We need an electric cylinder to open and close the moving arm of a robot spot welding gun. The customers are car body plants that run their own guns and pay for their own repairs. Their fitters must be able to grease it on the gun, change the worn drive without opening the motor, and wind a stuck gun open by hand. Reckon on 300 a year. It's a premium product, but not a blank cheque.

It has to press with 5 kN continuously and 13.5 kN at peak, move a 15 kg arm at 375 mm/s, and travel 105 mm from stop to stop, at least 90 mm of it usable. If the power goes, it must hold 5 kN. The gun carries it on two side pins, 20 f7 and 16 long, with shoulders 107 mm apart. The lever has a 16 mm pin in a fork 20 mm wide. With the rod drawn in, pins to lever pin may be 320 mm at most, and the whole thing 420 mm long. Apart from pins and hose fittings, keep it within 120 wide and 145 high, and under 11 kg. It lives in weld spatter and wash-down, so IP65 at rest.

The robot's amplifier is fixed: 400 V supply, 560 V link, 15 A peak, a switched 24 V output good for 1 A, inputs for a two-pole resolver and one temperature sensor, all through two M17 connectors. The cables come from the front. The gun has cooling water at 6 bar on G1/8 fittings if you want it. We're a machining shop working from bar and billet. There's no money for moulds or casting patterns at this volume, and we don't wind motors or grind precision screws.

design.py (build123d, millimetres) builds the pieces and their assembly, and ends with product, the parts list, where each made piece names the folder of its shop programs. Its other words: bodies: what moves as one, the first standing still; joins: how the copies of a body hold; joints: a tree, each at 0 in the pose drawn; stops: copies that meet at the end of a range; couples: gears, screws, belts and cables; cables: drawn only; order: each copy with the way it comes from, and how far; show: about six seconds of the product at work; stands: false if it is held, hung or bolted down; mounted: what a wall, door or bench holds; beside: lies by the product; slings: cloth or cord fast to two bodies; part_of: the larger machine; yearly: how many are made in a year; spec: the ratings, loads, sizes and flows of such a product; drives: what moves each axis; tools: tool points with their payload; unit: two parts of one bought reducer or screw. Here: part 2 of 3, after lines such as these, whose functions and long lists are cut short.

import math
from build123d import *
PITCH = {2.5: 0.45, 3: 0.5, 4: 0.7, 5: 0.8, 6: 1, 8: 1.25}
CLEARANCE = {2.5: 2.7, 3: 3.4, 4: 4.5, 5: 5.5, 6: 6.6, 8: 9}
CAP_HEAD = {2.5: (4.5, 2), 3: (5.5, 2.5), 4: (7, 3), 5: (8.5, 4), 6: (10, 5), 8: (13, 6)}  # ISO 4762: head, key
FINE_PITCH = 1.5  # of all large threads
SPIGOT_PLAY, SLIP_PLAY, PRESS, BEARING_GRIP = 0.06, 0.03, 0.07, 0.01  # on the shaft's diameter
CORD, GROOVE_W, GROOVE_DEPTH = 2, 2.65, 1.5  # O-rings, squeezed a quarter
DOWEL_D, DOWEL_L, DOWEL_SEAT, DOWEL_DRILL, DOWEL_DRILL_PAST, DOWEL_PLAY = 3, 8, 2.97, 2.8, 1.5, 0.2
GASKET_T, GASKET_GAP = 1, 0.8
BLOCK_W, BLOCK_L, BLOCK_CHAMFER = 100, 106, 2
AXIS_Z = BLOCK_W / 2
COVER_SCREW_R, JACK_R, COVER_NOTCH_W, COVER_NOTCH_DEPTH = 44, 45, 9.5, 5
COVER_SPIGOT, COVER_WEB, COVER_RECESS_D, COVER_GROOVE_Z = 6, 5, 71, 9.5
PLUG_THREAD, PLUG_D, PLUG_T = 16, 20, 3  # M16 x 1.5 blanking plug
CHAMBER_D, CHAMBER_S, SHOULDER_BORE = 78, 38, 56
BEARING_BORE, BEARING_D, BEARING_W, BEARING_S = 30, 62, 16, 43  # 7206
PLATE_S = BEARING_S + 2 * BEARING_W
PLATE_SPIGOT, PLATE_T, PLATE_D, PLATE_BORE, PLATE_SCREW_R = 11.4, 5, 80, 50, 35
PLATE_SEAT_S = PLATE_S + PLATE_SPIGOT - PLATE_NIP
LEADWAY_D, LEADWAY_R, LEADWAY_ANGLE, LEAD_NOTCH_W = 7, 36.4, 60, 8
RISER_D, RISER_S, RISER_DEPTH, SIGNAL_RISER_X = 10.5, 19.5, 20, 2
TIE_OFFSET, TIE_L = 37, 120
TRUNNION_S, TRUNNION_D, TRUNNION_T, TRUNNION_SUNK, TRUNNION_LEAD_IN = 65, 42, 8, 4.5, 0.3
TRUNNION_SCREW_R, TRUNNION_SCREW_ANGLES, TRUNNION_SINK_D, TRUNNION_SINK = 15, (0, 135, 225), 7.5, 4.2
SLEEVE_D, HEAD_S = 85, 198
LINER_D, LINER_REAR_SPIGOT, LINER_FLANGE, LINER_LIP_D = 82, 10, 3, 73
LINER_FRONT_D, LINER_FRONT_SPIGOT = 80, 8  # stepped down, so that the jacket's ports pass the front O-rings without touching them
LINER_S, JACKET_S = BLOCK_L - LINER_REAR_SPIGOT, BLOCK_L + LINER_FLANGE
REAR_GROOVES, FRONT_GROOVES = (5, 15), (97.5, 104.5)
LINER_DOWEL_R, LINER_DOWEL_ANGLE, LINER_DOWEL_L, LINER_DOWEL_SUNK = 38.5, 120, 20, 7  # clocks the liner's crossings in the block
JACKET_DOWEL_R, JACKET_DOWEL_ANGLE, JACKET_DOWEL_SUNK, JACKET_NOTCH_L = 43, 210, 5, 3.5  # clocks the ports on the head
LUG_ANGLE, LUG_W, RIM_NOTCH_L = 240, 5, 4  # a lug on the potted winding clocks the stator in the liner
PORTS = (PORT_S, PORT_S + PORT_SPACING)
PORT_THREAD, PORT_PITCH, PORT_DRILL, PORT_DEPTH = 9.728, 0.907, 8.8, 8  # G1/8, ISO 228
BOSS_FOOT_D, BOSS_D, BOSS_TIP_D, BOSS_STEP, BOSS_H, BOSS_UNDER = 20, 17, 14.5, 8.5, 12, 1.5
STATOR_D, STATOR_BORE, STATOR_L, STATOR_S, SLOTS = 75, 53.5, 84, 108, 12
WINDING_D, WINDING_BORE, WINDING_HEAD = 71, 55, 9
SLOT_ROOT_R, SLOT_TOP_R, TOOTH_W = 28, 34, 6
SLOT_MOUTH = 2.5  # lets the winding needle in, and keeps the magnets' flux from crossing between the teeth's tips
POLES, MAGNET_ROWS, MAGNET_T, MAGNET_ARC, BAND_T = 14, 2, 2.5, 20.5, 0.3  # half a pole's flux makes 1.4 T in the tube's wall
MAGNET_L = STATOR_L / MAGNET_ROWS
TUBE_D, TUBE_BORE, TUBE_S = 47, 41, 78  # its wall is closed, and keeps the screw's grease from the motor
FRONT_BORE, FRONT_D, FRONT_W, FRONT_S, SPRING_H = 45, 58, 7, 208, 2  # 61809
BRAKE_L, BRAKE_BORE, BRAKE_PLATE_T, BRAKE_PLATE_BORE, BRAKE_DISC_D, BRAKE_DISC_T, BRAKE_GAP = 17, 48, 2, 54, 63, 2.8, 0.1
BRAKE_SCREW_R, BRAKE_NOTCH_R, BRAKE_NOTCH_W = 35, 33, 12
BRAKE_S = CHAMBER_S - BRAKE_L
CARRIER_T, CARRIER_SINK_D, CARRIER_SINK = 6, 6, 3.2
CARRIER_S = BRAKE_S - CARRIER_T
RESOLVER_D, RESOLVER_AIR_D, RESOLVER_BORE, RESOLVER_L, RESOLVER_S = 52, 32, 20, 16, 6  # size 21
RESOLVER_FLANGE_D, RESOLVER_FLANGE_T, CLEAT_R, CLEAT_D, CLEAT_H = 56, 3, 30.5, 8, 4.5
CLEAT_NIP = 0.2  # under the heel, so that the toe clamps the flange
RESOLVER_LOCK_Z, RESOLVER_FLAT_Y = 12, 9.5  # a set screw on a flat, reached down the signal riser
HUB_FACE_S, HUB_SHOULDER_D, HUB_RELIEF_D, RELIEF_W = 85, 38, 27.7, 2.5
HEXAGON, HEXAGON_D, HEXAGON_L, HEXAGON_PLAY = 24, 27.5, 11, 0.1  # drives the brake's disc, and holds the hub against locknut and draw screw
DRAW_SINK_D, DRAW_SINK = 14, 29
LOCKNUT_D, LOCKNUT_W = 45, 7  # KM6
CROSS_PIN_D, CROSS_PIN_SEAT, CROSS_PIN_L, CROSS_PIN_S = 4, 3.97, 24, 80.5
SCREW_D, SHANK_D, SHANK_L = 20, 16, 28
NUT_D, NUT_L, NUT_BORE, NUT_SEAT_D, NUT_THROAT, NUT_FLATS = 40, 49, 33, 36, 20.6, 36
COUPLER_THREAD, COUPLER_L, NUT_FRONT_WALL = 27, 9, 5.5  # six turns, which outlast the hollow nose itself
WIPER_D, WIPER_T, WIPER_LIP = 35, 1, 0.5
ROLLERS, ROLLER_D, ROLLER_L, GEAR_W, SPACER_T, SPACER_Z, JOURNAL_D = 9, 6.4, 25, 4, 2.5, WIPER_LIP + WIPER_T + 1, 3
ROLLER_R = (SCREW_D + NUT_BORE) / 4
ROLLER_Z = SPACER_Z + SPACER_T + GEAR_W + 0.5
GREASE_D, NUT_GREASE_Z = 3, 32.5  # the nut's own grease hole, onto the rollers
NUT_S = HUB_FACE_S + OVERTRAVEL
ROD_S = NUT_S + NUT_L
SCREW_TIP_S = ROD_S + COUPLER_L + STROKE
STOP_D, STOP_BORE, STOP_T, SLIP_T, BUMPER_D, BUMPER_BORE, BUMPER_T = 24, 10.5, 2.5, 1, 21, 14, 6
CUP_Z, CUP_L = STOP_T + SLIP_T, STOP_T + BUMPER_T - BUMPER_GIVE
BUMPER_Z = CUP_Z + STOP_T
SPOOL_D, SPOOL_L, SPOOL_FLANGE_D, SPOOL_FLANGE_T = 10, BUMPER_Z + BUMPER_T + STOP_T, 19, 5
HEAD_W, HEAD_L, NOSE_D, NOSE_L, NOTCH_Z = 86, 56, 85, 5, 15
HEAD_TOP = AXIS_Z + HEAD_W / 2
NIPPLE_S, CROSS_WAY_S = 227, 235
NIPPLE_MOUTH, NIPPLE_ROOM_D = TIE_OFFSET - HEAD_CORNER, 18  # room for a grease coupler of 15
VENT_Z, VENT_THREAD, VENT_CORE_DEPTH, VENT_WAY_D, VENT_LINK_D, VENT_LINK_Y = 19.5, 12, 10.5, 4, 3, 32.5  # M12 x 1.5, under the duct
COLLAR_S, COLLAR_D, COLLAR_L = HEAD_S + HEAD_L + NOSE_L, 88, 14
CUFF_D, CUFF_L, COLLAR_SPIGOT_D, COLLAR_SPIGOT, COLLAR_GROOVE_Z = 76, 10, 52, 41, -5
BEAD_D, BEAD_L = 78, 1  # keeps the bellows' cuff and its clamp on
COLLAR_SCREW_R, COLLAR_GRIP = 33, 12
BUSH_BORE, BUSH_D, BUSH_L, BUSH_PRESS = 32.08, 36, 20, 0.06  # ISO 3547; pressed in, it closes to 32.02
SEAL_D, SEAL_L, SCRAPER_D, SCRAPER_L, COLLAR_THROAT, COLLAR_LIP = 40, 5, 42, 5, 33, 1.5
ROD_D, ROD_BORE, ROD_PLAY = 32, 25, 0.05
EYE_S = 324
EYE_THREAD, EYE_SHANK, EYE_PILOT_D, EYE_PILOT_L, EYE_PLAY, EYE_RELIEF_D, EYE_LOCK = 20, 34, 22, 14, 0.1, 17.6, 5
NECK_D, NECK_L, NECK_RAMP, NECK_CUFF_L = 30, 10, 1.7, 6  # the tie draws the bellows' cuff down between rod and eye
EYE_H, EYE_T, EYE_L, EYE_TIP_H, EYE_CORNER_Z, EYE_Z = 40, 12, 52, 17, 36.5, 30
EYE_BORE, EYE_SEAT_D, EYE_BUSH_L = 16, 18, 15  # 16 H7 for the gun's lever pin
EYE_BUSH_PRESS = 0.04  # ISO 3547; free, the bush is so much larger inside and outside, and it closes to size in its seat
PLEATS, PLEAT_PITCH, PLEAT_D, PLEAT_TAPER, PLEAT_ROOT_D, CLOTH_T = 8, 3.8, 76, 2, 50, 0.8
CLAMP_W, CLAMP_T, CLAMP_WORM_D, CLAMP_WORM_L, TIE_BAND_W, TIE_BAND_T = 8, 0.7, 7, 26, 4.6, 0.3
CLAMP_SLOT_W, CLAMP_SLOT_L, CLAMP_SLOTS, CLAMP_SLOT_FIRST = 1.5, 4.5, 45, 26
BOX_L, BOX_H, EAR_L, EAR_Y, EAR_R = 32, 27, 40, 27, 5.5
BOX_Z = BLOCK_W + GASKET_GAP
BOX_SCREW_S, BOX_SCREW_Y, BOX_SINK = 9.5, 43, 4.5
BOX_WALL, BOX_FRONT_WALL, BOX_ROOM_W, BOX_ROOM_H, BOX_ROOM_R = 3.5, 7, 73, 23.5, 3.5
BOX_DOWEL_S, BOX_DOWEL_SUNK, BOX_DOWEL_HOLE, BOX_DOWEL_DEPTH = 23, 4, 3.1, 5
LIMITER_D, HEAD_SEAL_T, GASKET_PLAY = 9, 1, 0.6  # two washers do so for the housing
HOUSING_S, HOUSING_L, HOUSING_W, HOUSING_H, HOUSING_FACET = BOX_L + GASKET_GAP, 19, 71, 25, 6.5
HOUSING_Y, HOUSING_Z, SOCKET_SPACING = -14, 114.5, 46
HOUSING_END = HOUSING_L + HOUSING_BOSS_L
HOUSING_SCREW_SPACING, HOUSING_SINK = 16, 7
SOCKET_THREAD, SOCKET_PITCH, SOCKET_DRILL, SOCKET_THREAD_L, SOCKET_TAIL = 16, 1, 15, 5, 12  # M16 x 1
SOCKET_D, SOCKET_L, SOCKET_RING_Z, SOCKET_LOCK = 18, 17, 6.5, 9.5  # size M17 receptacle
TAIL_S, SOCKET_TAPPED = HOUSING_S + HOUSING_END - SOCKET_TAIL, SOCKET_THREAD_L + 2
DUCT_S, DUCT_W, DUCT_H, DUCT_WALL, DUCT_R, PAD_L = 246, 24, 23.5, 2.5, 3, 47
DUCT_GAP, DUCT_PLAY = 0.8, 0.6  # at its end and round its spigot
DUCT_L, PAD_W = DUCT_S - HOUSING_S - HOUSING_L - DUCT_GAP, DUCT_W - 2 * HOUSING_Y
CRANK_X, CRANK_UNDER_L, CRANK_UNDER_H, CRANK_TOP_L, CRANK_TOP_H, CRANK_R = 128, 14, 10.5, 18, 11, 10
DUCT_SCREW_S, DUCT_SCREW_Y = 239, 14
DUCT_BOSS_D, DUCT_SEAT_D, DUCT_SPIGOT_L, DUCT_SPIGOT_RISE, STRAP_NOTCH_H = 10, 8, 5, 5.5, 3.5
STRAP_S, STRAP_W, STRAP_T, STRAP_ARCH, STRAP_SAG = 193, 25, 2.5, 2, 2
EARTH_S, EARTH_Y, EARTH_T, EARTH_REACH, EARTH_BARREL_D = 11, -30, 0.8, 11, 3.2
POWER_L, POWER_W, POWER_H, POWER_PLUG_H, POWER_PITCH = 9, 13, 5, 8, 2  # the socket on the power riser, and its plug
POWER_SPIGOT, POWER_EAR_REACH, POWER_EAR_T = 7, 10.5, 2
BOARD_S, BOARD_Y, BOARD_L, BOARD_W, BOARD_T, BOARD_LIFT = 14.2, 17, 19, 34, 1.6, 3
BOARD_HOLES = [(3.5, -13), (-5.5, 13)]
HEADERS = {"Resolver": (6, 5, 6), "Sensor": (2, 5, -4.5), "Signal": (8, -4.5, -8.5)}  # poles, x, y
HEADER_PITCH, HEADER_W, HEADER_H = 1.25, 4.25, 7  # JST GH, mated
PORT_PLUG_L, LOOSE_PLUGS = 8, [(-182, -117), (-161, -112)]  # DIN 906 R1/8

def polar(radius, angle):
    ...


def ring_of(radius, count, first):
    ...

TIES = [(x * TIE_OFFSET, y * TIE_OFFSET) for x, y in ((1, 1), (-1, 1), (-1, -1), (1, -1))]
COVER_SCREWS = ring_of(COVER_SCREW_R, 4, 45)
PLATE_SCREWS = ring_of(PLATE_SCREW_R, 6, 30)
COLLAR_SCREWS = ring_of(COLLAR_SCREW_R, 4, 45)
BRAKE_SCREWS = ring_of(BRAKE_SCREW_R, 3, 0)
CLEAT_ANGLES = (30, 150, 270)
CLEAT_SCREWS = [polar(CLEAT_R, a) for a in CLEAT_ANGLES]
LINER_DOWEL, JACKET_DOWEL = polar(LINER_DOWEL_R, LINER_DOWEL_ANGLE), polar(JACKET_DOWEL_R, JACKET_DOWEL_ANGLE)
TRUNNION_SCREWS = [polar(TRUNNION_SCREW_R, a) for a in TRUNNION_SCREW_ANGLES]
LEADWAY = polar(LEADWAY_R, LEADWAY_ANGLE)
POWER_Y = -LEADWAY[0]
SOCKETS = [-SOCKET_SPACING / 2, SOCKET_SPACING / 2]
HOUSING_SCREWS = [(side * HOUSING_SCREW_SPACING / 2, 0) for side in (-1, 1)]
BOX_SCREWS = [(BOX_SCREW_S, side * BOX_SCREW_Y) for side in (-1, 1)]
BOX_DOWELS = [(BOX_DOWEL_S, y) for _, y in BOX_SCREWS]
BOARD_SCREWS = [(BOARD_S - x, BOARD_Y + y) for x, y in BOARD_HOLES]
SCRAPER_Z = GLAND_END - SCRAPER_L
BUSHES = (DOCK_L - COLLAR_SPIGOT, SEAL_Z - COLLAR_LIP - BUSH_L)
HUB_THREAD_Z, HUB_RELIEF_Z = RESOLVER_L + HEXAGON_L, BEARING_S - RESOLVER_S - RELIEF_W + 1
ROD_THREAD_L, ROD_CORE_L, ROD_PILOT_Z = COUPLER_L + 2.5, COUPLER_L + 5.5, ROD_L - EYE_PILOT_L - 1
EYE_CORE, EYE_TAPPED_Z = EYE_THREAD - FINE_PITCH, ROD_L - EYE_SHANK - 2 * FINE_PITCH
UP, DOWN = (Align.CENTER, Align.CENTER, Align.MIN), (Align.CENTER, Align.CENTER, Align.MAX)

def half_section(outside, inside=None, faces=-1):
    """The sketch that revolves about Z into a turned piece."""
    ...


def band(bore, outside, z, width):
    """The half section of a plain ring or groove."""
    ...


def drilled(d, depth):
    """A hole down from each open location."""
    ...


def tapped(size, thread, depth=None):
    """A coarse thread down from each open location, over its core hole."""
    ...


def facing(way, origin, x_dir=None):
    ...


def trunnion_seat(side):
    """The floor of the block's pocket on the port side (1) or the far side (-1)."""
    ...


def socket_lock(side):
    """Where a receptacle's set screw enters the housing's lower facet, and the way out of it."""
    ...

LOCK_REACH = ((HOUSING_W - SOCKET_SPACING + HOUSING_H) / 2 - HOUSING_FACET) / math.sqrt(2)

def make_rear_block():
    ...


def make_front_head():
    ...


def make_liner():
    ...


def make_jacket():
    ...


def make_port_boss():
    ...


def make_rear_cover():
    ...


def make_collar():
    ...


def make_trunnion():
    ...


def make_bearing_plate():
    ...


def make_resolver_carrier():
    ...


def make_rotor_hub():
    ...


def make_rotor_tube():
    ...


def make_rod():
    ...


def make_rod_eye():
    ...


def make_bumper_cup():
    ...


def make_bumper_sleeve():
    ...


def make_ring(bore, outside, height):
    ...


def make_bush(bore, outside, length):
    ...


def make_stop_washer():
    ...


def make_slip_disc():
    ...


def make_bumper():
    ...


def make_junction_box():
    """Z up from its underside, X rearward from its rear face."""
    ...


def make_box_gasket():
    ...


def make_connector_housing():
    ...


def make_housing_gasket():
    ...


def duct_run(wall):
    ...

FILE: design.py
def make_cable_duct():
    """Carries the mating cables and roofs the vent. Z up from the head's top, X rearward from its front."""
    with BuildPart() as duct:
        add(duct_run(0))
        Box(PAD_L, PAD_W, DUCT_H, align=(Align.MIN, Align.CENTER, Align.MIN))
        rim = [e for e in duct.edges() if e.center().Z > DUCT_H - 1 and e.center().X < DUCT_L - 1
               and not (e.center().X > CRANK_X - CRANK_R and abs(e.center().Y - HOUSING_Y) < 1)]
        corners = duct.edges().filter_by(Axis.Z).filter_by_position(Axis.X, 0, PAD_L)
        fillet(rim + list(corners), DUCT_R)
        add(duct_run(DUCT_WALL), mode=Mode.SUBTRACT)
        with Locations((PAD_L / 2, 0)):
            Box(PAD_L - 2 * DUCT_WALL, PAD_W - 2 * DUCT_WALL, DUCT_H - DUCT_WALL, align=UP, mode=Mode.SUBTRACT)
        with Locations([(DUCT_S - DUCT_SCREW_S, y, DUCT_H) for y in (DUCT_SCREW_Y, -DUCT_SCREW_Y)]):
            Cylinder(DUCT_BOSS_D / 2, DUCT_H, align=DOWN)
            drilled(CLEARANCE[3], DUCT_H)
        with Locations((DUCT_S - STRAP_S + STRAP_W / 2, HOUSING_Y + DUCT_W / 2)):  # the strap clears the sleeve
            Box(STRAP_W + 1, 3 * DUCT_WALL, STRAP_NOTCH_H, align=UP, mode=Mode.SUBTRACT)
        with Locations(facing((1, 0, 0), (DUCT_L, HOUSING_Y, HOUSING_Z + DUCT_SPIGOT_RISE - HEAD_TOP))):  # plugs into the housing
            Cylinder((DUCT_SEAT_D - DUCT_PLAY) / 2, DUCT_SPIGOT_L, align=UP)
        chamfer(duct.faces().sort_by(Axis.X)[-1].outer_wire().edges(), 0.4)
    return duct.part


def make_junction_board():
    with BuildPart() as board:
        with BuildSketch():
            Rectangle(BOARD_L, BOARD_W)
            with Locations(BOARD_HOLES):
                Circle(CLEARANCE[2.5] / 2, mode=Mode.SUBTRACT)
        extrude(amount=BOARD_T)
    return board.part


# ---------------------------------------------------------------- bought: motor, brake, resolver, bearings
def slot_pattern():
    with BuildSketch() as slots:
        Circle(SLOT_TOP_R)
        Circle(SLOT_ROOT_R, mode=Mode.SUBTRACT)
        with PolarLocations(SLOT_TOP_R, SLOTS):
            Rectangle(SLOT_TOP_R / 2, TOOTH_W, mode=Mode.SUBTRACT)
    return slots.sketch


def make_stator_stack():
    with BuildPart() as stack:
        revolve(half_section([(STATOR_D - SLIP_PLAY, 0, 0.3), (STATOR_D - SLIP_PLAY, STATOR_L, 0.3)], [(STATOR_BORE, 0), (STATOR_BORE, STATOR_L)]), Axis.Z)
        extrude(slot_pattern(), STATOR_L, mode=Mode.SUBTRACT)
        with PolarLocations(SLOT_ROOT_R, SLOTS, 180 / SLOTS):
            Box(SLOT_TOP_R - SLOT_ROOT_R, SLOT_MOUTH, STATOR_L, align=UP, mode=Mode.SUBTRACT)
    return stack.part


def make_stator_winding():
    with BuildPart() as winding:
        extrude(slot_pattern(), STATOR_L)
        revolve(half_section([(WINDING_D, -WINDING_HEAD, 1), (WINDING_D, 0)], [(WINDING_BORE, -WINDING_HEAD, 1), (WINDING_BORE, 0)]), Axis.Z)
        revolve(half_section([(WINDING_D, STATOR_L), (WINDING_D, STATOR_L + WINDING_HEAD, 1)],
                             [(WINDING_BORE, STATOR_L), (WINDING_BORE, STATOR_L + WINDING_HEAD, 1)]), Axis.Z)
        with Locations(Rot(0, 0, LUG_ANGLE) * Pos(LINER_FRONT_D / 2, 0, LINER_S + RIM_NOTCH_L - DOWEL_PLAY - STATOR_S)):
            Box(2 * LUG_W, LUG_W, RIM_NOTCH_L - 1, align=(Align.MAX, Align.CENTER, Align.MAX))
    return winding.part


def make_winding_sensor():
    with BuildPart() as sensor:
        Box(6, 3, 2, align=UP)
    return sensor.part


def make_magnet():
    with BuildPart() as magnet:
        revolve(band(TUBE_D, TUBE_D + 2 * MAGNET_T, 0, MAGNET_L), Axis.Z, MAGNET_ARC)
    return magnet.part


def make_brake_body():
    """Friction plate, armature, springs and coil as one body, with a notch for the motor's leads."""
    fit, pocket, armature = CHAMBER_D - SPIGOT_PLAY, BRAKE_DISC_D + 1, BRAKE_PLATE_T + BRAKE_DISC_T + 2 * BRAKE_GAP
    with BuildPart() as brake:
        revolve(half_section([(fit, 0), (fit, BRAKE_L, 0.8)], [(BRAKE_PLATE_BORE, 0), (BRAKE_PLATE_BORE, BRAKE_PLATE_T), (pocket, BRAKE_PLATE_T),
                                                               (pocket, armature), (BRAKE_BORE, armature), (BRAKE_BORE, BRAKE_L)]), Axis.Z)
        with Locations(Plane.XY.offset(BRAKE_L)), Locations(BRAKE_SCREWS):
            drilled(CLEARANCE[3], BRAKE_L)
        with Locations(Rot(0, 0, LEADWAY_ANGLE) * Pos(BRAKE_NOTCH_R, 0)):
            Box(BRAKE_NOTCH_W, BRAKE_NOTCH_W, BRAKE_L, align=(Align.MIN, Align.CENTER, Align.MIN), mode=Mode.SUBTRACT)
    return brake.part


def make_brake_disc():
    with BuildPart() as disc:
        with BuildSketch():
            Circle(BRAKE_DISC_D / 2)
            RegularPolygon((HEXAGON + HEXAGON_PLAY) / 2, 6, major_radius=False, mode=Mode.SUBTRACT)
        extrude(amount=BRAKE_DISC_T)
    return disc.part


def make_resolver_rotor():
    with BuildPart() as rotor:
        add(make_bush(RESOLVER_BORE, RESOLVER_AIR_D, RESOLVER_L))
        with Locations(facing((0, 1, 0), (0, RESOLVER_AIR_D / 2, RESOLVER_LOCK_Z))):
            drilled(3, RESOLVER_AIR_D / 2)
    return rotor.part


def make_resolver_stator():
    flange = CARRIER_S - RESOLVER_S
    fit = RESOLVER_D - SLIP_PLAY
    with BuildPart() as stator:
        revolve(half_section([(fit, 0), (fit, flange - RESOLVER_FLANGE_T), (RESOLVER_FLANGE_D, flange - RESOLVER_FLANGE_T), (RESOLVER_FLANGE_D, flange),
                              (fit, flange), (fit, RESOLVER_L, 0.5)], [(RESOLVER_AIR_D + 0.6, 0), (RESOLVER_AIR_D + 0.6, RESOLVER_L)]), Axis.Z)
    return stator.part


def make_cleat():
    with BuildPart() as cleat:
        Cylinder(CLEAT_D / 2, CLEAT_H, align=DOWN)
        drilled(CLEARANCE[3], CLEAT_H)
        with Locations((-CLEAT_R, 0)):
            drilled(RESOLVER_FLANGE_D + 0.4, RESOLVER_FLANGE_T - CLEAT_NIP)
    return cleat.part


def make_bearing(bore, outside, width, ball, balls):
    """The inner ring with its balls, and the outer ring."""
    # Cage, seals and contact angle are left out; the thrust pair stands back to back
    middle = (bore + outside) / 2
    with BuildPart() as inner:
        revolve(half_section([(middle - 0.5 * ball, 0), (middle - 0.5 * ball, width)], [(bore, 0, 0.4), (bore, width, 0.4)]), Axis.Z)
        with Locations((0, 0, width / 2)), PolarLocations(middle / 2, balls):
            Sphere(ball / 2)
    with BuildPart() as outer:
        revolve(half_section([(outside, 0, 0.4), (outside, width, 0.4)], [(middle + 0.6 * ball, 0), (middle + 0.6 * ball, width)]), Axis.Z)
        with Locations((0, 0, width / 2)):
            Torus(middle / 2, ball / 2 + 0.03, mode=Mode.SUBTRACT)
    return inner.part, outer.part


def make_locknut():
    with BuildPart() as nut:
        revolve(half_section([(LOCKNUT_D, 0, 0.5), (LOCKNUT_D, LOCKNUT_W, 2)], [(BEARING_BORE, 0), (BEARING_BORE, LOCKNUT_W)]), Axis.Z)
        with PolarLocations(LOCKNUT_D / 2, 4):
            Box(4, 5, LOCKNUT_W, align=UP, mode=Mode.SUBTRACT)
    return nut.part


# ---------------------------------------------------------------- bought: the roller screw set
# Its threads and timing teeth are left plain
def make_screw_shaft():
    length, shank = SCREW_TIP_S - HUB_FACE_S, SHANK_D - SLIP_PLAY
    with BuildPart() as screw:
        revolve(half_section([(shank, -SHANK_L, 0.5), (shank, 0), (SCREW_D, 0), (SCREW_D, length, 0.5)]), Axis.Z)
        with Locations((0, 0, length)):
            tapped(6, 14)
        with Locations(facing((0, 0, -1), (0, 0, -SHANK_L))):
            tapped(8, 16)
        with Locations(facing((0, 1, 0), (0, SHANK_D / 2, CROSS_PIN_S - HUB_FACE_S))):
            drilled(CROSS_PIN_SEAT, SHANK_D)
    return screw.part


def make_nut_body():
    """With the threaded nose that carries the rod."""
    floor, end = NUT_L - NUT_FRONT_WALL, NUT_L + COUPLER_L
    outside = [(NUT_D, 0, 0.3), (NUT_D, NUT_L, 0.8), (COUPLER_THREAD, NUT_L), (COUPLER_THREAD, end, 0.8)]
    inside = [(NUT_BORE, 0), (NUT_BORE, WIPER_LIP), (WIPER_D, WIPER_LIP), (WIPER_D, WIPER_LIP + WIPER_T), (NUT_SEAT_D, WIPER_LIP + WIPER_T),
              (NUT_SEAT_D, ROLLER_Z), (NUT_BORE, ROLLER_Z), (NUT_BORE, ROLLER_Z + ROLLER_L),
              (NUT_SEAT_D, ROLLER_Z + ROLLER_L), (NUT_SEAT_D, floor), (NUT_THROAT, floor), (NUT_THROAT, end)]
    with BuildPart() as nut:
        revolve(half_section(outside, inside), Axis.Z)
        with Locations([facing((side, 0, 0), (side * NUT_FLATS / 2, 0, NUT_L), (0, 0, 1)) for side in (1, -1)]):  # spanner flats
            Box(2 * (NUT_FRONT_WALL - 1), NUT_D, NUT_D, align=UP, mode=Mode.SUBTRACT)
        with Locations(Rot(0, 0, 180 / ROLLERS) * facing((1, 0, 0), (NUT_D / 2, 0, NUT_GREASE_Z)).location):
            drilled(GREASE_D, NUT_D - NUT_BORE)
    return nut.part


def make_roller():
    gear, journal = ROLLER_D - 0.4, ROLLER_Z - SPACER_Z
    half = [(JOURNAL_D, -journal), (JOURNAL_D, -GEAR_W), (gear, -GEAR_W), (gear, 0), (ROLLER_D, 0)]
    with BuildPart() as roller:
        revolve(half_section(half + [(d, ROLLER_L - z) for d, z in reversed(half)]), Axis.Z)
    return roller.part


def make_spacer_ring():
    with BuildPart() as spacer:
        revolve(band(NUT_THROAT, NUT_SEAT_D - 0.1, 0, SPACER_T), Axis.Z)
        with Locations((0, 0, SPACER_T)), PolarLocations(ROLLER_R, ROLLERS):
            drilled(JOURNAL_D + 0.05, SPACER_T)
    return spacer.part


# ---------------------------------------------------------------- bought: seals, guard and fittings
def make_o_ring(bore, cord=CORD):
    with BuildPart() as ring:
        Torus((bore + cord) / 2, cord / 2)
    return ring.part


def make_lip_seal(outside, length):
    lip = ROD_D - 0.5
    with BuildPart() as seal:
        revolve(half_section([(outside, 0), (outside, length)], [(ROD_D + 0.6, 0), (ROD_D + 0.6, length / 2), (lip, length - 0.5), (lip + 1, length)]), Axis.Z)
    return seal.part


def make_bellows():
    """Sewn pleats that taper from the cuff on the collar to the cuff on the rod."""
    first, rise, seat, bead = CUFF_L + CLOTH_T, CUFF_L - BEAD_L - CLOTH_T / 2, (CUFF_D + CLOTH_T) / 2, (BEAD_D + CLOTH_T) / 2
    run = [(seat, CLOTH_T), (seat, rise), (bead, rise), (bead, first)]
    for k in range(PLEATS):
        run += [(PLEAT_ROOT_D / 2, first + (k + 0.5) * PLEAT_PITCH), ((PLEAT_D - k * PLEAT_TAPER) / 2, first + (k + 1) * PLEAT_PITCH)]
    cuff, end = (NECK_D + CLOTH_T) / 2, EYE_S - COLLAR_S - COLLAR_L
    run += [(cuff, end - NECK_CUFF_L + CLOTH_T), (cuff, end - CLOTH_T / 2)]
    with BuildPart() as bellows:
        with BuildSketch(Plane.XZ):
            for a, b in zip(run, run[1:]):
                SlotCenterPoint(((a[0] + b[0]) / 2, (a[1] + b[1]) / 2), b, CLOTH_T)
        revolve(axis=Axis.Z)
    return bellows.part


def make_collar_clamp():
    bore = CUFF_D + 2 * CLOTH_T
    worm = bore / 2 + CLAMP_WORM_D / 2 + 0.2
    with BuildPart() as clamp:
        revolve(band(bore, bore + 2 * CLAMP_T, -CLAMP_W / 2, CLAMP_W), Axis.Z)
        with PolarLocations(bore / 2, CLAMP_SLOTS, CLAMP_SLOT_FIRST, 360 - 2 * CLAMP_SLOT_FIRST, endpoint=True):  # the worm's rack
            Box(4 * CLAMP_T, CLAMP_SLOT_W, CLAMP_SLOT_L, mode=Mode.SUBTRACT)
        with Locations((worm, 0)):
            Cylinder(CLAMP_WORM_D / 2, CLAMP_WORM_L, rotation=(90, 0, 0))
            with Locations((-CLAMP_WORM_D / 4, 0)):
                Box(CLAMP_WORM_D / 2, CLAMP_WORM_L, CLAMP_WORM_D)
        with BuildSketch(Plane.XZ.offset(CLAMP_WORM_L / 2)), Locations((worm, 0)):
            RegularPolygon(CLAMP_WORM_D / 2 - 0.3, 6)
        extrude(amount=4)
    return clamp.part


def make_rod_tie():
    bore = NECK_D + 2 * CLOTH_T
    with BuildPart() as tie:
        revolve(band(bore, bore + 2 * TIE_BAND_T, -TIE_BAND_W / 2, TIE_BAND_W), Axis.Z)
        with Locations((bore / 2 + 1.6, 0)):  # the lock, which the tail passes
            Box(3, 7, TIE_BAND_W)
            Box(3 - 2 * TIE_BAND_T, 7, TIE_BAND_W - 2 * TIE_BAND_T, mode=Mode.SUBTRACT)
    return tie.part


def make_receptacle(pins):
    tail, ring = SOCKET_DRILL - 0.2, SOCKET_D - 2.4
    with BuildPart() as socket:
        revolve(half_section([(tail, -SOCKET_TAIL), (tail, -SOCKET_THREAD_L), (SOCKET_THREAD, -SOCKET_THREAD_L), (SOCKET_THREAD, 0), (SOCKET_D + 1, 0),
                              (SOCKET_D + 1, 2, 0.4), (SOCKET_D, 2), (SOCKET_D, SOCKET_L, 0.8)]), Axis.Z)
        revolve(band(ring, SOCKET_D + 1, SOCKET_RING_Z - 0.9, 1.8), Axis.Z, mode=Mode.SUBTRACT)
        with Locations((0, 0, SOCKET_L)):
            drilled(SOCKET_D - 4, SOCKET_L / 2)
        with Locations((0, 0, SOCKET_L / 2)):  # pins and key
            with PolarLocations(4, pins):
                Cylinder(0.5, 6, align=UP)
            with Locations((0, SOCKET_D / 2 - 2)):
                Box(1.5, 2, 8, align=UP)
    return socket.part


def make_header(poles):
    with BuildPart() as header:  # the soldered header and its lead's plug as one block
        Box(HEADER_W, (poles - 1) * HEADER_PITCH + 4.5, 4, align=UP)
        Box(HEADER_W - 1, (poles - 1) * HEADER_PITCH + 2.5, HEADER_H, align=UP)
    return header.part


def power_key(play):
    """The plug's nose, with one corner cut so that it fits one way only."""
    with BuildSketch(Plane.XY.offset(POWER_H)) as key:
        Rectangle(POWER_L - 2 - play, POWER_W - 2 - play)
        chamfer(key.vertices().sort_by_distance((POWER_L, POWER_W, 0))[0], 2)
    return key.sketch


def make_power_socket():
    """Its spigot stands in the power riser; the leads' crimped contacts click in from below."""
    with BuildPart() as socket:
        Box(POWER_L, POWER_W, POWER_H, align=UP)
        Cylinder(RISER_D / 2 - 0.1, POWER_SPIGOT, align=DOWN)
        with BuildSketch():
            SlotCenterPoint((0, -POWER_EAR_REACH / 2), (0, -POWER_EAR_REACH), 6)
            with Locations((0, -POWER_EAR_REACH)):
                Circle(CLEARANCE[3] / 2, mode=Mode.SUBTRACT)
        extrude(amount=POWER_EAR_T)
        extrude(power_key(0), 1 - POWER_H, mode=Mode.SUBTRACT)
    return socket.part


def make_power_plug():
    with BuildPart() as plug:  # its contacts and latch are left out
        with Locations((0, 0, POWER_H)):
            Box(POWER_L, POWER_W, POWER_PLUG_H, align=UP)
        extrude(power_key(0.1), 1 - POWER_H)
    return plug.part


def make_earth_lug():
    with BuildPart() as lug:
        with BuildSketch():
            Circle(4)
            Rectangle(EARTH_BARREL_D + 0.4, EARTH_REACH, align=(Align.CENTER, Align.MIN))
            Circle(2.15, mode=Mode.SUBTRACT)
        extrude(amount=EARTH_T)
        with Locations(facing((0, 1, 0), (0, EARTH_REACH, EARTH_BARREL_D / 2 + 0.2))):
            Cylinder(EARTH_BARREL_D / 2, EARTH_REACH / 2, align=DOWN)
    return lug.part


def make_vent():
    with BuildPart() as vent:
        revolve(half_section([(VENT_THREAD, -6, 0.8), (VENT_THREAD, 0), (16, 0), (16, 7, 1)]), Axis.Z)
        with BuildSketch():
            RegularPolygon(8.5, 6, major_radius=False)
        extrude(amount=3)
        with Locations((0, 0, 3.5)):  # up to the membrane, which breathes through the slot in the cap
            drilled(7, 10)
        with Locations((0, 0, 4)):
            Box(17, 3, 1.5, align=UP, mode=Mode.SUBTRACT)
    return vent.part


def make_grease_nipple():
    with BuildPart() as nipple:
        revolve(half_section([(6, -5, 0.5), (6, 4), (4.8, 4), (4.8, 7), (6.5, 8.5), (6.5, 9.5), (4, 11)], [(2, -5), (2, 11)]), Axis.Z)
        with BuildSketch(Plane.XY.offset(1.3)):
            RegularPolygon(3.5, 6, major_radius=False, rotation=30)
            Circle(1, mode=Mode.SUBTRACT)
        extrude(amount=2.7)
    return nipple.part


def make_nipple_cap():
    with BuildPart() as cap:
        Cylinder(4.25, 8, align=UP)
        fillet(cap.edges().sort_by(Axis.Z)[-1], 2.5)
        revolve(half_section([(6.2, 0), (5.5, 1), (5.5, 3.4), (6.5, 4.4), (6.5, 5.5), (4, 7)]), Axis.Z, mode=Mode.SUBTRACT)
    return cap.part


def make_rear_plug():
    with BuildPart() as plug:
        revolve(half_section([(PLUG_D, -PLUG_T, 0.6), (PLUG_D, 0), (PLUG_THREAD, 0), (PLUG_THREAD, COVER_WEB, 0.8)]), Axis.Z)
        with Locations((0, 0, -PLUG_T)):
            Box(PLUG_D - 4, 1.6, 1.6, align=UP, mode=Mode.SUBTRACT)
    return plug.part


def make_set_screw(d, length, key):
    with BuildPart() as screw:
        revolve(half_section([(d, -length, 0.12 * d), (d, 0, 0.05 * d)]), Axis.Z)
        with BuildSketch():
            RegularPolygon(key / 2, 6, major_radius=False)
        extrude(amount=-length / 2, mode=Mode.SUBTRACT)
    return screw.part


def make_cap_screw(d, length):
    head, key = CAP_HEAD[d]
    with BuildPart() as screw:
        revolve(half_section([(d, -length, 0.1 * d), (d, 0), (head, 0), (head, d, 0.08 * d)]), Axis.Z)
        with BuildSketch(Plane.XY.offset(d)):
            RegularPolygon(key / 2, 6, major_radius=False)
        extrude(amount=-0.55 * d, mode=Mode.SUBTRACT)
    return screw.part


def make_dowel(d, length):
    with BuildPart() as dowel:
        revolve(half_section([(d, 0, 0.1 * d), (d, length, 0.1 * d)]), Axis.Z)
    return dowel.part


def make_strap():
    """Two turns of hook-and-loop tape round the duct; X to the port side, Y up from the duct's underside."""
    with BuildPart() as strap:
        with BuildSketch() as loop:
            Polygon((DUCT_W / 2, -STRAP_SAG), (DUCT_W / 2, DUCT_H + STRAP_ARCH), (-DUCT_W / 2, DUCT_H + STRAP_ARCH), (-DUCT_W / 2, STRAP_NOTCH_H - 0.5), align=None)
            fillet(loop.vertices().group_by(Axis.Y)[-1], DUCT_R + STRAP_ARCH + 0.5)
            inside = loop.sketch
            offset(amount=STRAP_T)
            add(inside, mode=Mode.SUBTRACT)
        extrude(amount=-STRAP_W)
    return strap.part


# ---------------------------------------------------------------- places
def at(s, x=0, y=0, turn=0):
    """Station s on the axis, or x to the port side and y above it; Z points forward."""
    return Plane(origin=(-s, -x, AXIS_Z + y), x_dir=(0, -1, 0), z_dir=(-1, 0, 0)).location * Rot(0, 0, turn)


def back(s, x=0, y=0):
    return at(s, x, y) * Rot(180, 0, 0)


def point(s, x=0, y=0):
    return list(at(s, x, y).position)


FORWARD, REARWARD, ABOVE, NEAR, FAR = [-1, 0, 0], [1, 0, 0], [0, 0, 1], [0, -1, 0], [0, 1, 0]
HOUSING_AT = at(HOUSING_S, -HOUSING_Y, HOUSING_Z - AXIS_Z)
BOARD_TOP = BLOCK_W + BOARD_LIFT + BOARD_T
POWER_AT = Pos(-RISER_S, POWER_Y, BLOCK_W)
WINDING_S = STATOR_S - WINDING_HEAD
SENSOR_R, SENSOR_ANGLE = 33, 80  # on the rear end winding, beside the motor's leads

if __name__ == "__main__":
    trunnion, boss, magnet, roller, cleat = make_trunnion(), make_port_boss(), make_magnet(), make_roller(), make_cleat()
    thrust_inner, thrust_outer = make_bearing(BEARING_BORE, BEARING_D, BEARING_W, 9.5, 13)
    front_inner, front_outer = make_bearing(FRONT_BORE, FRONT_D, FRONT_W, 3.5, 22)
    ring_gear, spacer_ring, spring_ring = make_ring(NUT_BORE - 0.4, NUT_SEAT_D, GEAR_W), make_spacer_ring(), make_ring(NUT_BORE, NUT_SEAT_D, 1)
    wiper, rod_bush, dowel = make_ring(SCREW_D + 0.1, WIPER_D, WIPER_T), make_bush(BUSH_BORE, BUSH_D + BUSH_PRESS, BUSH_L), make_dowel(DOWEL_D, DOWEL_L)
    stop_washer, liner_ring, socket_ring = make_stop_washer(), make_o_ring(LINER_D - 2 * GROOVE_DEPTH), make_o_ring(SOCKET_D - 2.5, 1.5)
    front_ring, spacer, washer = make_o_ring(LINER_FRONT_D - 2 * GROOVE_DEPTH), make_ring(CLEARANCE[2.5], 5, BOARD_LIFT), make_ring(3.2, 7, 0.5)
    m25x10, m3x10, m3x30 = make_cap_screw(2.5, 10), make_cap_screw(3, 10), make_cap_screw(3, 30)
    m4x12, m4x16, m4x20, m4x30 = (make_cap_screw(4, length) for length in (12, 16, 20, 30))
    m5x12, tie_screw, lock_screw, port_plug = make_cap_screw(5, 12), make_cap_screw(6, TIE_L), make_set_screw(3, 5, 1.5), make_set_screw(PORT_THREAD, PORT_PLUG_L, 5)
    grease_plug, limiter, head_seal = make_set_screw(4, 4, 2), make_ring(4.3, LIMITER_D, GASKET_GAP), make_ring(4.1, 7, HEAD_SEAL_T)
    seats = [at(0) * trunnion_seat(side).location for side in (1, -1)]
    upright = Pos(-NIPPLE_S, -TIE_OFFSET, AXIS_Z + NIPPLE_MOUTH)
    board_at = Pos(-BOARD_S, BOARD_Y, BOARD_TOP)
    roller_end = NUT_S + ROLLER_Z + ROLLER_L

    assembly = Compound(children=[
        at(0) * make_rear_block(),  # Rear block-1
        at(HEAD_S) * make_front_head(),  # Front head-1
        at(LINER_S) * make_liner(),  # Liner-1
        at(JACKET_S) * make_jacket(),  # Jacket-1
        *[at(s, SLEEVE_D / 2) * Rot(0, 90, 0) * boss for s in PORTS],  # Port boss
        *[at(LINER_S + z + GROOVE_W / 2) * liner_ring for z in REAR_GROOVES],  # Liner O-ring
        *[at(LINER_S + z + GROOVE_W / 2) * front_ring for z in FRONT_GROOVES],  # Liner front O-ring
        at(PLATE_SEAT_S - LINER_DOWEL_SUNK, *LINER_DOWEL) * make_dowel(DOWEL_D, LINER_DOWEL_L),  # Liner dowel-1
        back(HEAD_S + JACKET_DOWEL_SUNK, *JACKET_DOWEL) * dowel,  # Jacket dowel-1
        *[at(HEAD_S + NOTCH_Z, x, y) * tie_screw for x, y in TIES],  # Tie screw
        *[seat * trunnion for seat in seats],  # Trunnion
        *[seat * Pos(x, y, TRUNNION_T - TRUNNION_SINK) * m4x12 for seat in seats for x, y in TRUNNION_SCREWS],  # Trunnion screw
        at(0) * make_rear_cover(),  # Rear cover-1
        at(COVER_GROOVE_Z + GROOVE_W / 2) * make_o_ring(CHAMBER_D - 2 * GROOVE_DEPTH),  # Cover O-ring-1

        *[back(COVER_NOTCH_DEPTH, x, y) * m5x12 for x, y in COVER_SCREWS],  # Cover screw
        at(0) * make_rear_plug(),  # Rear plug-1
        at(COLLAR_S) * make_collar(),  # Collar-1
        at(COLLAR_S + COLLAR_GROOVE_Z + GROOVE_W / 2) * make_o_ring(COLLAR_SPIGOT_D - 2 * GROOVE_DEPTH),  # Collar O-ring-1
        *[at(COLLAR_S + COLLAR_GRIP, x, y) * m4x20 for x, y in COLLAR_SCREWS],  # Collar screw
        *[at(COLLAR_S + z) * rod_bush for z in BUSHES],  # Rod bush
        back(COLLAR_S + SCRAPER_Z) * make_lip_seal(SEAL_D + 0.4, SEAL_L),  # Rod seal-1
        at(COLLAR_S + SCRAPER_Z) * make_lip_seal(SCRAPER_D + 0.2, SCRAPER_L),  # Scraper-1
        upright * make_grease_nipple(),  # Grease nipple-1
        upright * Pos(0, 0, 4) * make_nipple_cap(),  # Nipple cap-1
        at(CROSS_WAY_S, HEAD_W / 2 - 0.3) * Rot(0, 90, 0) * grease_plug,  # Grease plug-1
        at(COLLAR_S - 0.3, TIE_OFFSET) * grease_plug,  # Grease plug-2
        Pos(-HEAD_S - VENT_Z, 0, HEAD_TOP) * make_vent(),  # Vent-1

        at(STATOR_S) * make_stator_stack(),  # Stator stack-1
        at(STATOR_S) * make_stator_winding(),  # Stator winding-1
        at(WINDING_S, *polar(SENSOR_R, SENSOR_ANGLE), SENSOR_ANGLE + 90) * Rot(180, 0, 0) * make_winding_sensor(),  # Winding sensor-1
        at(RESOLVER_S) * make_rotor_hub(),  # Rotor hub-1
        at(TUBE_S) * make_rotor_tube(),  # Rotor tube-1
        *[at(STATOR_S + row * MAGNET_L, turn=360 * k / POLES) * magnet for row in range(MAGNET_ROWS) for k in range(POLES)],  # Magnet
        at(STATOR_S) * make_ring(TUBE_D + 2 * MAGNET_T, TUBE_D + 2 * (MAGNET_T + BAND_T), STATOR_L),  # Magnet band-1
        *[at(BEARING_S + k * BEARING_W) * thrust_inner for k in range(2)],  # Thrust bearing inner
        *[at(BEARING_S + k * BEARING_W) * thrust_outer for k in range(2)],  # Thrust bearing outer
        at(PLATE_S) * make_bearing_plate(),  # Bearing plate-1
        *[at(PLATE_S + PLATE_SPIGOT + PLATE_T, x, y) * m4x16 for x, y in PLATE_SCREWS],  # Plate screw
        at(BEARING_S - LOCKNUT_W) * make_locknut(),  # Locknut-1
        at(FRONT_S) * front_inner,  # Front bearing inner-1
        at(FRONT_S) * front_outer,  # Front bearing outer-1
        at(FRONT_S + FRONT_W) * make_ring(FRONT_D - 5, FRONT_D - 0.5, SPRING_H),  # Wave spring-1
        at(BRAKE_S) * make_brake_body(),  # Brake body-1
        at(BRAKE_S + BRAKE_PLATE_T + BRAKE_GAP) * make_brake_disc(),  # Brake disc-1
        at(CARRIER_S) * make_resolver_carrier(),  # Resolver carrier-1
        *[back(CARRIER_S + CARRIER_SINK, x, y) * m3x30 for x, y in BRAKE_SCREWS],  # Brake screw
        at(RESOLVER_S) * make_resolver_rotor(),  # Resolver rotor-1
        Pos(-RESOLVER_S - RESOLVER_LOCK_Z, 0, AXIS_Z + RESOLVER_FLAT_Y + 6) * make_set_screw(3, 6, 1.5),  # Resolver set screw-1
        at(RESOLVER_S) * make_resolver_stator(),  # Resolver stator-1
        *[at(CARRIER_S - CLEAT_NIP, turn=a) * Pos(CLEAT_R, 0) * cleat for a in CLEAT_ANGLES],  # Resolver cleat
        *[back(CARRIER_S - CLEAT_NIP - CLEAT_H, x, y) * m3x10 for x, y in CLEAT_SCREWS],  # Cleat screw

        at(HUB_FACE_S) * make_screw_shaft(),  # Screw shaft-1
        at(CROSS_PIN_S, 0, -CROSS_PIN_L / 2) * Rot(-90, 0, 0) * make_dowel(CROSS_PIN_D, CROSS_PIN_L),  # Cross pin-1
        back(RESOLVER_S + DRAW_SINK) * make_cap_screw(8, 35),  # Draw screw-1
        *[at(SCREW_TIP_S + z) * stop_washer for z in (0, BUMPER_Z + BUMPER_T)],  # Stop washer
        at(SCREW_TIP_S + STOP_T) * make_slip_disc(),  # Slip disc-1
        at(SCREW_TIP_S + CUP_Z) * make_bumper_cup(),  # Bumper cup-1
        at(SCREW_TIP_S + BUMPER_Z) * make_bumper(),  # Bumper-1
        at(SCREW_TIP_S) * make_bumper_sleeve(),  # Bumper sleeve-1
        at(SCREW_TIP_S + SPOOL_L + SPOOL_FLANGE_T) * make_cap_screw(6, 30),  # Bumper screw-1
        at(NUT_S) * make_nut_body(),  # Nut body-1
        *[at(NUT_S + ROLLER_Z, x, y) * roller for x, y in ring_of(ROLLER_R, ROLLERS, 0)],  # Roller
        *[at(s) * ring_gear for s in (NUT_S + ROLLER_Z - GEAR_W, roller_end)],  # Ring gear
        *[at(s) * spacer_ring for s in (NUT_S + SPACER_Z, roller_end + ROLLER_Z - SPACER_Z - SPACER_T)],  # Spacer ring
        *[at(s) * spring_ring for s in (NUT_S + SPACER_Z - 1, roller_end + ROLLER_Z - SPACER_Z)],  # Spring ring
        *[at(s) * wiper for s in (NUT_S + WIPER_LIP, ROD_S - NUT_FRONT_WALL - WIPER_T)],  # Nut wiper

        at(ROD_S) * make_rod(),  # Rod-1
        at(EYE_S) * make_rod_eye(),  # Rod eye-1
        at(EYE_S + EYE_Z, -EYE_BUSH_L / 2) * Rot(0, 90, 0) * make_bush(EYE_BORE + EYE_BUSH_PRESS, EYE_SEAT_D + EYE_BUSH_PRESS, EYE_BUSH_L),  # Eye bush-1
        Pos(EYE_LOCK - EYE_S, 0, AXIS_Z + (EYE_PILOT_D - EYE_PLAY) / 2 + 4) * make_set_screw(4, 4, 2),  # Eye set screw-1
        at(COLLAR_S + COLLAR_L) * make_bellows(),  # Bellows-1
        at(COLLAR_S + COLLAR_L + CLAMP_W / 2 + 0.1) * make_collar_clamp(),  # Collar clamp-1
        at(EYE_S - TIE_BAND_W / 2 - 0.1) * make_rod_tie(),  # Rod tie-1

        Pos(0, 0, BOX_Z) * make_junction_box(),  # Junction box-1
        Pos(0, 0, BLOCK_W - (GASKET_T - GASKET_GAP) / 2) * make_box_gasket(),  # Box gasket-1
        *[Pos(-s, y, BOX_Z + BOX_H - BOX_SINK) * m4x30 for s, y in BOX_SCREWS],  # Box screw
        *[Pos(-s, y, BLOCK_W - BOX_DOWEL_SUNK) * dowel for s, y in BOX_DOWELS],  # Box dowel
        HOUSING_AT * make_connector_housing(),  # Connector housing-1
        HOUSING_AT * Pos(0, 0, -(GASKET_T + GASKET_GAP) / 2) * make_housing_gasket(),  # Housing gasket-1
        *[HOUSING_AT * Pos(x, y, -GASKET_GAP) * limiter for x, y in HOUSING_SCREWS],  # Gasket washer
        *[HOUSING_AT * Pos(x, y, HOUSING_L - HOUSING_SINK) * head_seal for x, y in HOUSING_SCREWS],  # Bonded seal
        *[HOUSING_AT * Pos(x, y, HOUSING_L - HOUSING_SINK + HEAD_SEAL_T) * m4x20 for x, y in HOUSING_SCREWS],  # Housing screw
        HOUSING_AT * Pos(SOCKETS[1], 0, HOUSING_END) * make_receptacle(7),  # Power receptacle-1
        HOUSING_AT * Pos(SOCKETS[0], 0, HOUSING_END) * make_receptacle(8),  # Signal receptacle-1
        *[HOUSING_AT * Pos(x, 0, HOUSING_END + SOCKET_RING_Z) * socket_ring for x in SOCKETS],  # Receptacle O-ring
        *[HOUSING_AT * facing(way, spot + way * (SOCKET_DRILL / 2 - 0.1 + 5 - LOCK_REACH)).location * lock_screw for spot, way in map(socket_lock, (1, -1))],  # Receptacle set screw
        POWER_AT * make_power_socket(),  # Power socket-1
        POWER_AT * make_power_plug(),  # Power plug-1
        POWER_AT * Pos(0, -POWER_EAR_REACH, POWER_EAR_T) * make_cap_screw(3, 8),  # Socket screw-1
        board_at * Pos(0, 0, -BOARD_T) * make_junction_board(),  # Junction board-1
        board_at * Pos(HEADERS["Resolver"][1:]) * make_header(HEADERS["Resolver"][0]),  # Resolver plug-1
        board_at * Pos(HEADERS["Sensor"][1:]) * make_header(HEADERS["Sensor"][0]),  # Sensor plug-1
        board_at * Pos(HEADERS["Signal"][1:]) * make_header(HEADERS["Signal"][0]),  # Signal plug-1
        *[Pos(-s, y, BLOCK_W) * spacer for s, y in BOARD_SCREWS],  # Board spacer
        *[Pos(-s, y, BOARD_TOP) * m25x10 for s, y in BOARD_SCREWS],  # Board screw
        Pos(-EARTH_S, EARTH_Y, BLOCK_W) * make_earth_lug(),  # Earth lug-1
        Pos(-EARTH_S, EARTH_Y, BLOCK_W + EARTH_T) * make_ring(4.3, 9, 0.5),  # Earth washer-1
        Pos(-EARTH_S, EARTH_Y, BLOCK_W + EARTH_T + 0.5) * make_cap_screw(4, 8),  # Earth screw-1
        Pos(-DUCT_S, 0, HEAD_TOP) * make_cable_duct(),  # Cable duct-1
        *[Pos(-DUCT_SCREW_S, y, HEAD_TOP + DUCT_H) * washer for y in (DUCT_SCREW_Y, -DUCT_SCREW_Y)],  # Duct washer
        *[Pos(-DUCT_SCREW_S, y, HEAD_TOP + DUCT_H + 0.5) * m3x30 for y in (DUCT_SCREW_Y, -DUCT_SCREW_Y)],  # Duct screw
        at(STRAP_S, -HOUSING_Y, HEAD_W / 2) * make_strap(),  # Strap-1
        *[Pos(x, y - PORT_PLUG_L / 2, PORT_THREAD / 2) * Rot(90, 0, 0) * port_plug for x, y in LOOSE_PLUGS],  # Port plug
    ])


# ---------------------------------------------------------------- product
def copies(name, count):
    return [f"{name}-{k + 1}" for k in range(count)]


def thread(male, d, pitch, start, end):
    """A thread along a piece's Z, or between two points."""
    spot = lambda p: list(p) if isinstance(p, (list, tuple)) else [0, 0, p]
    return {"male": male, "d": d, "pitch": pitch, "from": spot(start), "to": spot(end)}


def made(name, material, finish, **more):
    return {name: {"folder": name.lower().replace(" ", "_"), "material": material, "finish": finish, **more}}


def bought(name, what, finish, **more):
    return {name: {"bought": what, "finish": finish, **more}}


def put(names, way=None, travel=None, **more):
    step = {"put": [names] if isinstance(names, str) else names, **more}
    return {**step, "from": way, "travel": travel} if way else step


def cable(d, finish, *corners):
    """Straight from corner to corner, and round each at three diameters."""
    corners = [Vector(*corner) for corner in corners]
    ways = [(b - a).normalized() for a, b in zip(corners, corners[1:])]
    through = [(corners[0], ways[0])]
    for corner, before, after in zip(corners[1:], ways, ways[1:]):
        reach = 3 * d * math.tan(math.radians(before.get_angle(after)) / 2)
        through += [(corner - before * reach, before), (corner + after * reach, after)]
    return {"d": d, "finish": finish, "through": [["housing", list(spot), list(way)] for spot, way in [*through, (corners[-1], ways[-1])]]}


def lane(k, radius=LEADWAY_R - 0.3):
    """X and Y of the four leads that share the lead way."""
    return [a + b for a, b in zip(polar(radius, LEADWAY_ANGLE), polar(1.3, LEADWAY_ANGLE + 90 * k))]


def motor_lead(k, finish):
    """From the rear end winding straight through the lead way, past the brake, and up into the power socket."""
    x, y = lane(k)
    s = RISER_S + 1.5 * (y - LEADWAY[1])
    return cable(WIRE, finish, point(WINDING_S, *lane(k, SENSOR_R)), point(PLATE_SEAT_S + 3, x, y), point(s, x, y), point(s, x, SOCKET_FOOT))


def power_tail(k, d, finish):
    """From the power plug to its receptacle in a loop, which lets the box be lifted 60 for plugging. The five leads lie one above the other."""
    pin, top = POWER_Y + (2 - k) * POWER_PITCH, BLOCK_W + POWER_H + POWER_PLUG_H
    high = top + 3.7 + sum(size + 0.05 for size, _ in POWER_LEADS[:k]) + (d - THIN_WIRE) / 2
    low = high - POWER_LOOP_FALL
    return cable(d, finish, (-RISER_S, pin, top), (-RISER_S, pin, high), (-RISER_S, POWER_LOOP_Y, high), (-POWER_LOOP_S, POWER_LOOP_Y, high),
                 (-POWER_LOOP_S, -LOOP_SIDE, low), (-TAIL_S, -LOOP_SIDE, low))


def to_plug(name, height):
    return [(*plug_top(name)[:2], height), plug_top(name)]


def plug_top(name):
    return [HEADERS[name][1] - BOARD_S, HEADERS[name][2] + BOARD_Y, BOARD_TOP + HEADER_H]


ALUMINIUM, ALLOY_STEEL = "aluminium 6061-T6", "alloy steel 42CrMo4"
BLACK, STEEL, DARK_STEEL = "#26262a anodised", "steel", "blackened steel"
ROLLER_SCREW = "planetary roller screw 20 x 5, nut 40 x 49 with wipers and grease hole, ends to order, C0 55 kN"
MOTOR = "frameless servo motor kit 75 x 84, potted winding, 12 slots, 14 poles, 400 V, 5 A, 13 A peak, 5 N m, 13 N m peak"
# Locknut and plate clamp the pair's rings solid, so their matched faces alone set its preload.
THRUST_BEARING = "sealed angular contact ball bearing 7206 B-2RZ, 30 x 62 x 16, matched for back-to-back mounting with light preload"
FRONT_BEARING = "sealed ball bearing 61809-2RS, 45 x 58 x 7"
RESOLVER = "frameless resolver size 21, 2 poles, 7 V 8 kHz"
BRAKE = "spring-applied servo motor brake 78 x 17 for a hexagon of 24, 5 N m, 24 V 12 W"
POWER_CONNECTOR = "keyed, latching 6-pole power connector with crimp contacts, 630 V 14 A"
NUT = ["Nut body-1", *copies("Roller", ROLLERS), *copies("Ring gear", 2), *copies("Spacer ring", 2), *copies("Spring ring", 2), *copies("Nut wiper", 2)]
MAGNETS = copies("Magnet", POLES * MAGNET_ROWS)
RATED_THRUST, PEAK_THRUST, TOP_SPEED = 5000, 13500, 375  # 5 and 13 N m at 85%, 4500 rpm
EYE_POINT = point(EYE_S + EYE_Z)
THIN_WIRE, WIRE, HARNESS = 1.2, 1.6, 2.4  # across the insulation
PHASES, BRAKE_PAIR = ("brown plastic", "black plastic", "grey plastic"), ("red plastic", "blue plastic")
POWER_LEADS = [*((THIN_WIRE, finish) for finish in BRAKE_PAIR), *((WIRE, finish) for finish in PHASES)]
SOCKET_FOOT, EARTH_Z = BLOCK_W / 2 - POWER_SPIGOT, BLOCK_W + EARTH_BARREL_D / 2 + 0.2
LOOP_SIDE, LOOP_TOP, ARCH_Z = BOX_ROOM_W / 2 - 2, BOX_Z + BOX_ROOM_H - 1.4, BOARD_TOP + HEADER_H + 3.1 * HARNESS  # the leads' lanes in the box
POWER_LOOP_S, POWER_LOOP_Y, POWER_LOOP_FALL, SIGNAL_LOOP_S, EARTH_LOOP_Y, EARTH_LOOP_Z = 7, -5.4, 3.8, 5.2, -2, 111.6
SENSOR_RISE_S, SENSOR_RISE_X = RISER_S - 2.5, SIGNAL_RISER_X + 2.8

product = {
    "name": "Servo rod actuator for a spot welding gun",
    "yearly": 300,
    "part_of": "robot spot welding gun",
    "stands": False,
    "mounted": copies("Trunnion", 2),
    "beside": copies("Port plug", 2),
    "pieces": {
        **made("Rear block", ALUMINIUM, BLACK),
        **made("Front head", ALUMINIUM, BLACK),
        **made("Liner", "stainless steel 304", "stainless steel"),  # like the jacket: the water wets one metal only
        **made("Jacket", "stainless steel 304", "stainless steel"),
        **made("Port boss", "stainless steel 304", "stainless steel", threads=[thread(False, PORT_THREAD, PORT_PITCH, BOSS_H, BOSS_H - PORT_DEPTH)]),
        **made("Rear cover", ALUMINIUM, BLACK),
        **made("Collar", ALUMINIUM, "aluminium"),
        **made("Trunnion", ALLOY_STEEL, "nickel"),
        **made("Bearing plate", "steel C45", DARK_STEEL),
        **made("Resolver carrier", ALUMINIUM, "aluminium"),
        **made("Rotor hub", ALLOY_STEEL, STEEL, threads=[thread(True, BEARING_BORE, FINE_PITCH, HUB_THREAD_Z, HUB_RELIEF_Z)]),
        **made("Rotor tube", "structural steel S355", STEEL),
        **made("Rod", ALLOY_STEEL, "chrome", threads=[thread(False, COUPLER_THREAD, FINE_PITCH, 0, ROD_THREAD_L),
                                                      thread(False, EYE_THREAD, FINE_PITCH, ROD_PILOT_Z, EYE_TAPPED_Z)]),
        **made("Rod eye", ALLOY_STEEL, DARK_STEEL, threads=[thread(True, EYE_THREAD, FINE_PITCH, -EYE_SHANK, -EYE_PILOT_L - RELIEF_W)]),
        **made("Bumper cup", "free-cutting steel 11SMnPb30", STEEL),
        **made("Bumper sleeve", ALLOY_STEEL, STEEL),
        **made("Stop washer", "spring steel", STEEL),
        **made("Slip disc", "phosphor bronze", "bronze"),
        **made("Bumper", "rubber", "black rubber"),  # cast polyurethane sheet of 90 Shore A
        **made("Junction box", ALUMINIUM, BLACK),
        **made("Box gasket", "silicone", "light grey plastic"),
        **made("Connector housing", ALUMINIUM, "#5f7b9b paint"),
        **made("Housing gasket", "silicone", "light grey plastic"),
        **made("Cable duct", "PA12", "#e08a14 paint"),
        **made("Junction board", "FR4", "green plastic"),

        **bought("Stator stack", MOTOR, "dark grey paint", material="electrical steel M270-35A", grams=860),
        **bought("Stator winding", MOTOR, "copper", material="copper", grams=400),
        **bought("Winding sensor", "Pt1000 winding temperature sensor with lead", "white plastic", grams=0.1),
        **bought("Magnet", MOTOR, "nickel", grams=7),
        **bought("Magnet band", MOTOR, "#c9bb7a plastic", grams=8),
        **bought("Resolver stator", RESOLVER, STEEL, grams=120),
        **bought("Resolver rotor", RESOLVER, "copper", grams=50,
                 threads=[thread(False, 3, PITCH[3], (0, RESOLVER_AIR_D / 2, RESOLVER_LOCK_Z), (0, RESOLVER_BORE / 2, RESOLVER_LOCK_Z))]),
        **bought("Brake body", BRAKE, DARK_STEEL, grams=345),
        **bought("Brake disc", BRAKE, "dark grey plastic", grams=30),
        **bought("Resolver cleat", "synchro clamp for M3", STEEL, grams=1),
        **bought("Thrust bearing inner", THRUST_BEARING, STEEL, grams=100),
        **bought("Thrust bearing outer", THRUST_BEARING, STEEL, grams=100),
        **bought("Front bearing inner", FRONT_BEARING, STEEL, grams=20),
        **bought("Front bearing outer", FRONT_BEARING, STEEL, grams=20),
        **bought("Wave spring", "bearing preload wave spring for bore 58, free height 4, 150 N at 2", STEEL, grams=4),
        **bought("Locknut", "bearing locknut KM6 M30 x 1.5", STEEL, grams=43, threads=[thread(False, BEARING_BORE, FINE_PITCH, 0, LOCKNUT_W)]),
        **bought("Screw shaft", ROLLER_SCREW, STEEL, grams=430,
                 threads=[thread(False, 8, PITCH[8], -SHANK_L, 16 - SHANK_L), thread(False, 6, PITCH[6], SCREW_TIP_S - HUB_FACE_S, SCREW_TIP_S - HUB_FACE_S - 14)]),
        **bought("Nut body", ROLLER_SCREW, STEEL, grams=163, threads=[thread(True, COUPLER_THREAD, FINE_PITCH, NUT_L, NUT_L + COUPLER_L)]),
        **bought("Roller", ROLLER_SCREW, STEEL, grams=8),
        **bought("Ring gear", ROLLER_SCREW, STEEL, grams=6),
        **bought("Spacer ring", ROLLER_SCREW, "bronze", grams=12),
        **bought("Spring ring", ROLLER_SCREW, DARK_STEEL, grams=1),
        **bought("Nut wiper", ROLLER_SCREW, "white plastic", material="PTFE", grams=1.4),
        **bought("Rod bush", "PTFE-lined steel bush 32 x 36 x 20", DARK_STEEL, grams=32),
        **bought("Eye bush", "PTFE-lined steel bush 16 x 18 x 15", DARK_STEEL, grams=8),
        **bought("Rod seal", "rod lip seal 32 x 40 x 5", "blue plastic", material="TPU", grams=2),
        **bought("Scraper", "steel-cased rod scraper 32 x 42 x 5", "black rubber", material="TPU", grams=4),
        **bought("Bellows", "sewn bellows of aluminised glass cloth, cuffs 76 and 40 (gathered to 30), 50 to 165 long", "#dcdcde plastic", material="fabric", grams=40),
        **bought("Collar clamp", "worm-drive hose clamp 70-90 x 8", "stainless steel", grams=22, flexible=True),
        **bought("Rod tie", "stainless steel cable tie 4.6 x 0.3", "stainless steel", grams=1.5, flexible=True),
        **bought("Power receptacle", "M17 power receptacle with flange seal and leads, 6 pins and earth, 630 V 14 A", "nickel", grams=25,
                 threads=[thread(True, SOCKET_THREAD, SOCKET_PITCH, 0, -SOCKET_THREAD_L)]),
        **bought("Signal receptacle", "M17 signal receptacle with flange seal, 8 pins, 60 V 3 A", "nickel", grams=25, threads=[thread(True, SOCKET_THREAD, SOCKET_PITCH, 0, -SOCKET_THREAD_L)]),
        **bought("Power socket", POWER_CONNECTOR, "black plastic", material="PA6", grams=2),
        **bought("Power plug", POWER_CONNECTOR, "black plastic", material="PA6", grams=2),
